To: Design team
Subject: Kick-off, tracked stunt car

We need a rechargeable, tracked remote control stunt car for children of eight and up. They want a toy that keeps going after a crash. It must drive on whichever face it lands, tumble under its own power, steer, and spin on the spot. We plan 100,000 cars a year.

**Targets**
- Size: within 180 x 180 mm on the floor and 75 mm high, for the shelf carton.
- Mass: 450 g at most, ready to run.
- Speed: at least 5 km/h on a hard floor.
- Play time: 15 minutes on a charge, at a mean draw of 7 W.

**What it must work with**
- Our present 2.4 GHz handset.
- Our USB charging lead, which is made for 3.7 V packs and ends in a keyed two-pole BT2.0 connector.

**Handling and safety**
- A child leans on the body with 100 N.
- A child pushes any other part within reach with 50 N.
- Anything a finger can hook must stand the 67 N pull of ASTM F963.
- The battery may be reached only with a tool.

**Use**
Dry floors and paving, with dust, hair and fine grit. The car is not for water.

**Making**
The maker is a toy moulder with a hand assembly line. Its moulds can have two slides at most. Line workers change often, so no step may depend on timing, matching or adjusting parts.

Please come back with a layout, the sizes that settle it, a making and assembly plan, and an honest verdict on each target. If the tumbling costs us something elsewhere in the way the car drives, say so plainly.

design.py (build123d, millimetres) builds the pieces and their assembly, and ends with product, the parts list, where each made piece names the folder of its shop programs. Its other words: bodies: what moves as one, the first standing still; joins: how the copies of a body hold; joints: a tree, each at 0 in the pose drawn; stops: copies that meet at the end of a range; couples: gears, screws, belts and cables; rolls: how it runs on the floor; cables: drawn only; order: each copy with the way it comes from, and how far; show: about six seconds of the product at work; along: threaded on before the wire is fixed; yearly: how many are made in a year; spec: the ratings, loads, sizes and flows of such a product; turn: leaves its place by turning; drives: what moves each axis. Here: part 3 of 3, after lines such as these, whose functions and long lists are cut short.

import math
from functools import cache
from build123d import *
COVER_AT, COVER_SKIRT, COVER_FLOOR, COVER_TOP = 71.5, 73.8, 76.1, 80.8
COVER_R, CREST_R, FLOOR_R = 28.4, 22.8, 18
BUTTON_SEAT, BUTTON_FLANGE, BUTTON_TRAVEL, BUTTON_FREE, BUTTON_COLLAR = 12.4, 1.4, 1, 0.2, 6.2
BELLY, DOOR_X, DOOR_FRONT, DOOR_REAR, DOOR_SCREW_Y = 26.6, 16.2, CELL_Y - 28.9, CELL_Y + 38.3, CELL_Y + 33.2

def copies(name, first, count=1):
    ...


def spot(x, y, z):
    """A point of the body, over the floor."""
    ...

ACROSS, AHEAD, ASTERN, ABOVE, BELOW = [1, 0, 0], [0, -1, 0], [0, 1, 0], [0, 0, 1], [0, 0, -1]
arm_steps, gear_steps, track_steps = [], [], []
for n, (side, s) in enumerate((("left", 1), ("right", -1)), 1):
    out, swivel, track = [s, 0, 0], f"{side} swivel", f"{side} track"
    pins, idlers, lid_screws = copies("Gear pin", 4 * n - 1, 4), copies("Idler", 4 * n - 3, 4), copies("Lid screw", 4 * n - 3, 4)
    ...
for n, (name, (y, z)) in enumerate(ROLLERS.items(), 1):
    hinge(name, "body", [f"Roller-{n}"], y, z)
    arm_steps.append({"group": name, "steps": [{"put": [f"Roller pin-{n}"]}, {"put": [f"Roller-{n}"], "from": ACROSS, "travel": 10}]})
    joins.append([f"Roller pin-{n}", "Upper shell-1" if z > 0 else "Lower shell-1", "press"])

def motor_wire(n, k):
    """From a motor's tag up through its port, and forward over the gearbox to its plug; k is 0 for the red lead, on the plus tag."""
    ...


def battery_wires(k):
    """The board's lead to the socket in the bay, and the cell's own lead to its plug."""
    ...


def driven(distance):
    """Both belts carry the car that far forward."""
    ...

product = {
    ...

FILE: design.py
    # Main rail: the cell's 3.7 V (4.2 V full, 7.5 A) through the BT2.0 plug (9 A), 22 AWG leads and fuse F1 (5 A): 1.2 A when cruising, up to 2.8 A in a spin,
    # 4 A with both motors stalled on a full cell, 5 A for a tenth of a second as both reverse. The cell's own protection cuts a short, overcharge and deep discharge.
    # Logic rail: 3.3 V, 45 mA, from regulator U2 to the receiver U1.
    # Left motor: bridge Q1 to Q4 with decoder U3 and shunt R3, socket J2, 24 AWG pair. Right motor: Q5 to Q8 with U4 and R6, socket J3, 24 AWG pair.
    # The left motor's leads are cut to 55 mm (red) and 40 mm (black); from the rear seat black would need 73 mm to reach J2.
    # Ahead, each bridge makes its socket's last pole plus. The motors turn clockwise, seen on the pinion, with plus on red, and face opposite ways:
    # so red goes to pole 3 of the left plug, whose pole 1 is empty, and to pole 1 of the right one.
    # The transistors bear 5 A, the sockets 3 A. The decoder interlocks each leg: ahead, back, coast and brake are the only states, and U1 coasts 5 us between any two.
    # U1 reads the shunts in every 20 kHz cycle and holds each motor to 2.5 A. It cuts one that stays over 1.6 A for a second (a stall),
    # and throttles one whose r.m.s. current over a minute passes 0.8 A (1.1 W, some 35 K at the can).
    # Headlamps: LEDs D1 and D2 on the board, from two outputs of U1 through 47 ohms, 7 mA each.
    # Button: tact switch SW1 on an input of U1. Held for two seconds, it wakes the receiver, or stops both bridges and puts it to sleep; a knock does nothing.
    # No brakes or encoders.
    "cables": [*[motor_wire(n, k) for n in (0, 1) for k in (0, 1)], *battery_wires(0), *battery_wires(1)],
    "order": [
        *arm_steps,
        {"group": "board", "steps": [
            {"put": ["Receiver board-1"]},
            {"put": ["Switch-1", "Switch plunger-1"], "from": ABOVE, "travel": 8},
            {"put": ["Left motor socket-1", "Right motor socket-1", *copies("LED", 1, 2)], "from": ABOVE, "travel": 8}]},
        {"group": "top", "steps": [
            {"put": ["Upper shell-1"]},
            {"put": ["Left lens-1", "Right lens-1"], "from": ABOVE, "travel": 15},
            {"put": ["Canopy-1"], "from": ABOVE, "travel": 20},
            {"put": ["@upper nose roller", "@upper tail roller"], "from": BELOW, "travel": 30}]},
        {"group": "bottom", "steps": [
            {"put": ["Lower shell-1"]},
            {"put": ["Door insert-1"], "from": BELOW, "travel": 10},
            {"put": ["@lower nose roller", "@lower tail roller"], "from": ABOVE, "travel": 30}]},
        {"group": "door", "steps": [{"put": ["Battery door-1"]}, {"put": ["Battery pad-1"], "from": ABOVE, "travel": 8}]},
        {"put": ["Lower gearbox-1"]},
        *gear_steps,
        # Each countershaft is dropped between pinion and pivot gear; they all turn freely, and roll into mesh
        {"put": ["@left countershaft", "@right countershaft"], "from": ABOVE, "travel": 20},
        {"put": ["Upper gearbox-1"], "from": ABOVE, "travel": 30},
        {"put": copies("Gearbox screw", 1, 4), "from": ABOVE, "travel": 20},
        {"put": ["@board"], "from": ABOVE, "travel": 20},
        {"put": copies("Board screw", 1, 2), "from": ABOVE, "travel": 15},
        {"put": ["Left motor plug-1", "Right motor plug-1"], "from": ABOVE, "travel": 10},
        {"put": ["Button-1"], "from": ABOVE, "travel": 10},
        {"put": ["@top"], "from": ABOVE, "travel": 35},
        {"put": ["Battery socket-1"], "from": BELOW, "travel": 10},
        {"put": ["@bottom"], "from": BELOW, "travel": 35},
        {"put": copies("Shell screw", 1, 4), "from": BELOW, "travel": 30},
        *track_steps,
        {"put": ["Battery-1"], "from": BELOW, "travel": 20},
        {"put": ["Battery plug-1"], "path": [[0, 4.4, 0], [0, 0, -16]]},
        {"put": ["Retaining washer-1"], "from": BELOW, "travel": 10},
        {"put": ["@door"], "turn": {"at": spot(0, DOOR_FRONT, -BELLY), "axis": ACROSS, "angle": -38}, "from": BELOW, "travel": 15},
        {"put": ["Door screw-1"], "from": BELOW, "travel": 15},
    ],
    "show": [
        {"move": {"button": -BUTTON_TRAVEL}, "seconds": 0.3},
        {"move": {"button": 0}, "light": True, "seconds": 0.3},
        {"move": driven(200), "seconds": 1.6},
        {"move": {"left swivel": -36, "right swivel": 48}, "seconds": 1},
        {"move": {"left swivel": -180, "right swivel": 180}, "seconds": 1.4},
        {"move": driven(0), "seconds": 1.6},
    ],
    "spec": {
        "size": [162, 148, 67], "grams": 330, "volts": 3.7, "watts": 7, "run_hours": 0.25,
        # A child leans on the body, or pushes the button, a cover or a roller
        "loads": [
            {"on": "Upper shell-1", "newtons": 100, "way": BELOW},
            {"on": "Button-1", "newtons": 50, "way": BELOW},
            {"on": "Outer cover-1", "newtons": 50, "way": [-1, 0, 0]},
            {"on": "Outer cover-1", "newtons": 67, "way": ACROSS, "at": spot(COVER_AT, 0, COVER_R)},  # a finger hooked under its rim, ASTM F963
            {"on": "Roller-2", "newtons": 50, "way": ABOVE},
            {"on": "Roller-4", "newtons": 50, "way": ABOVE},
        ],
    },
}
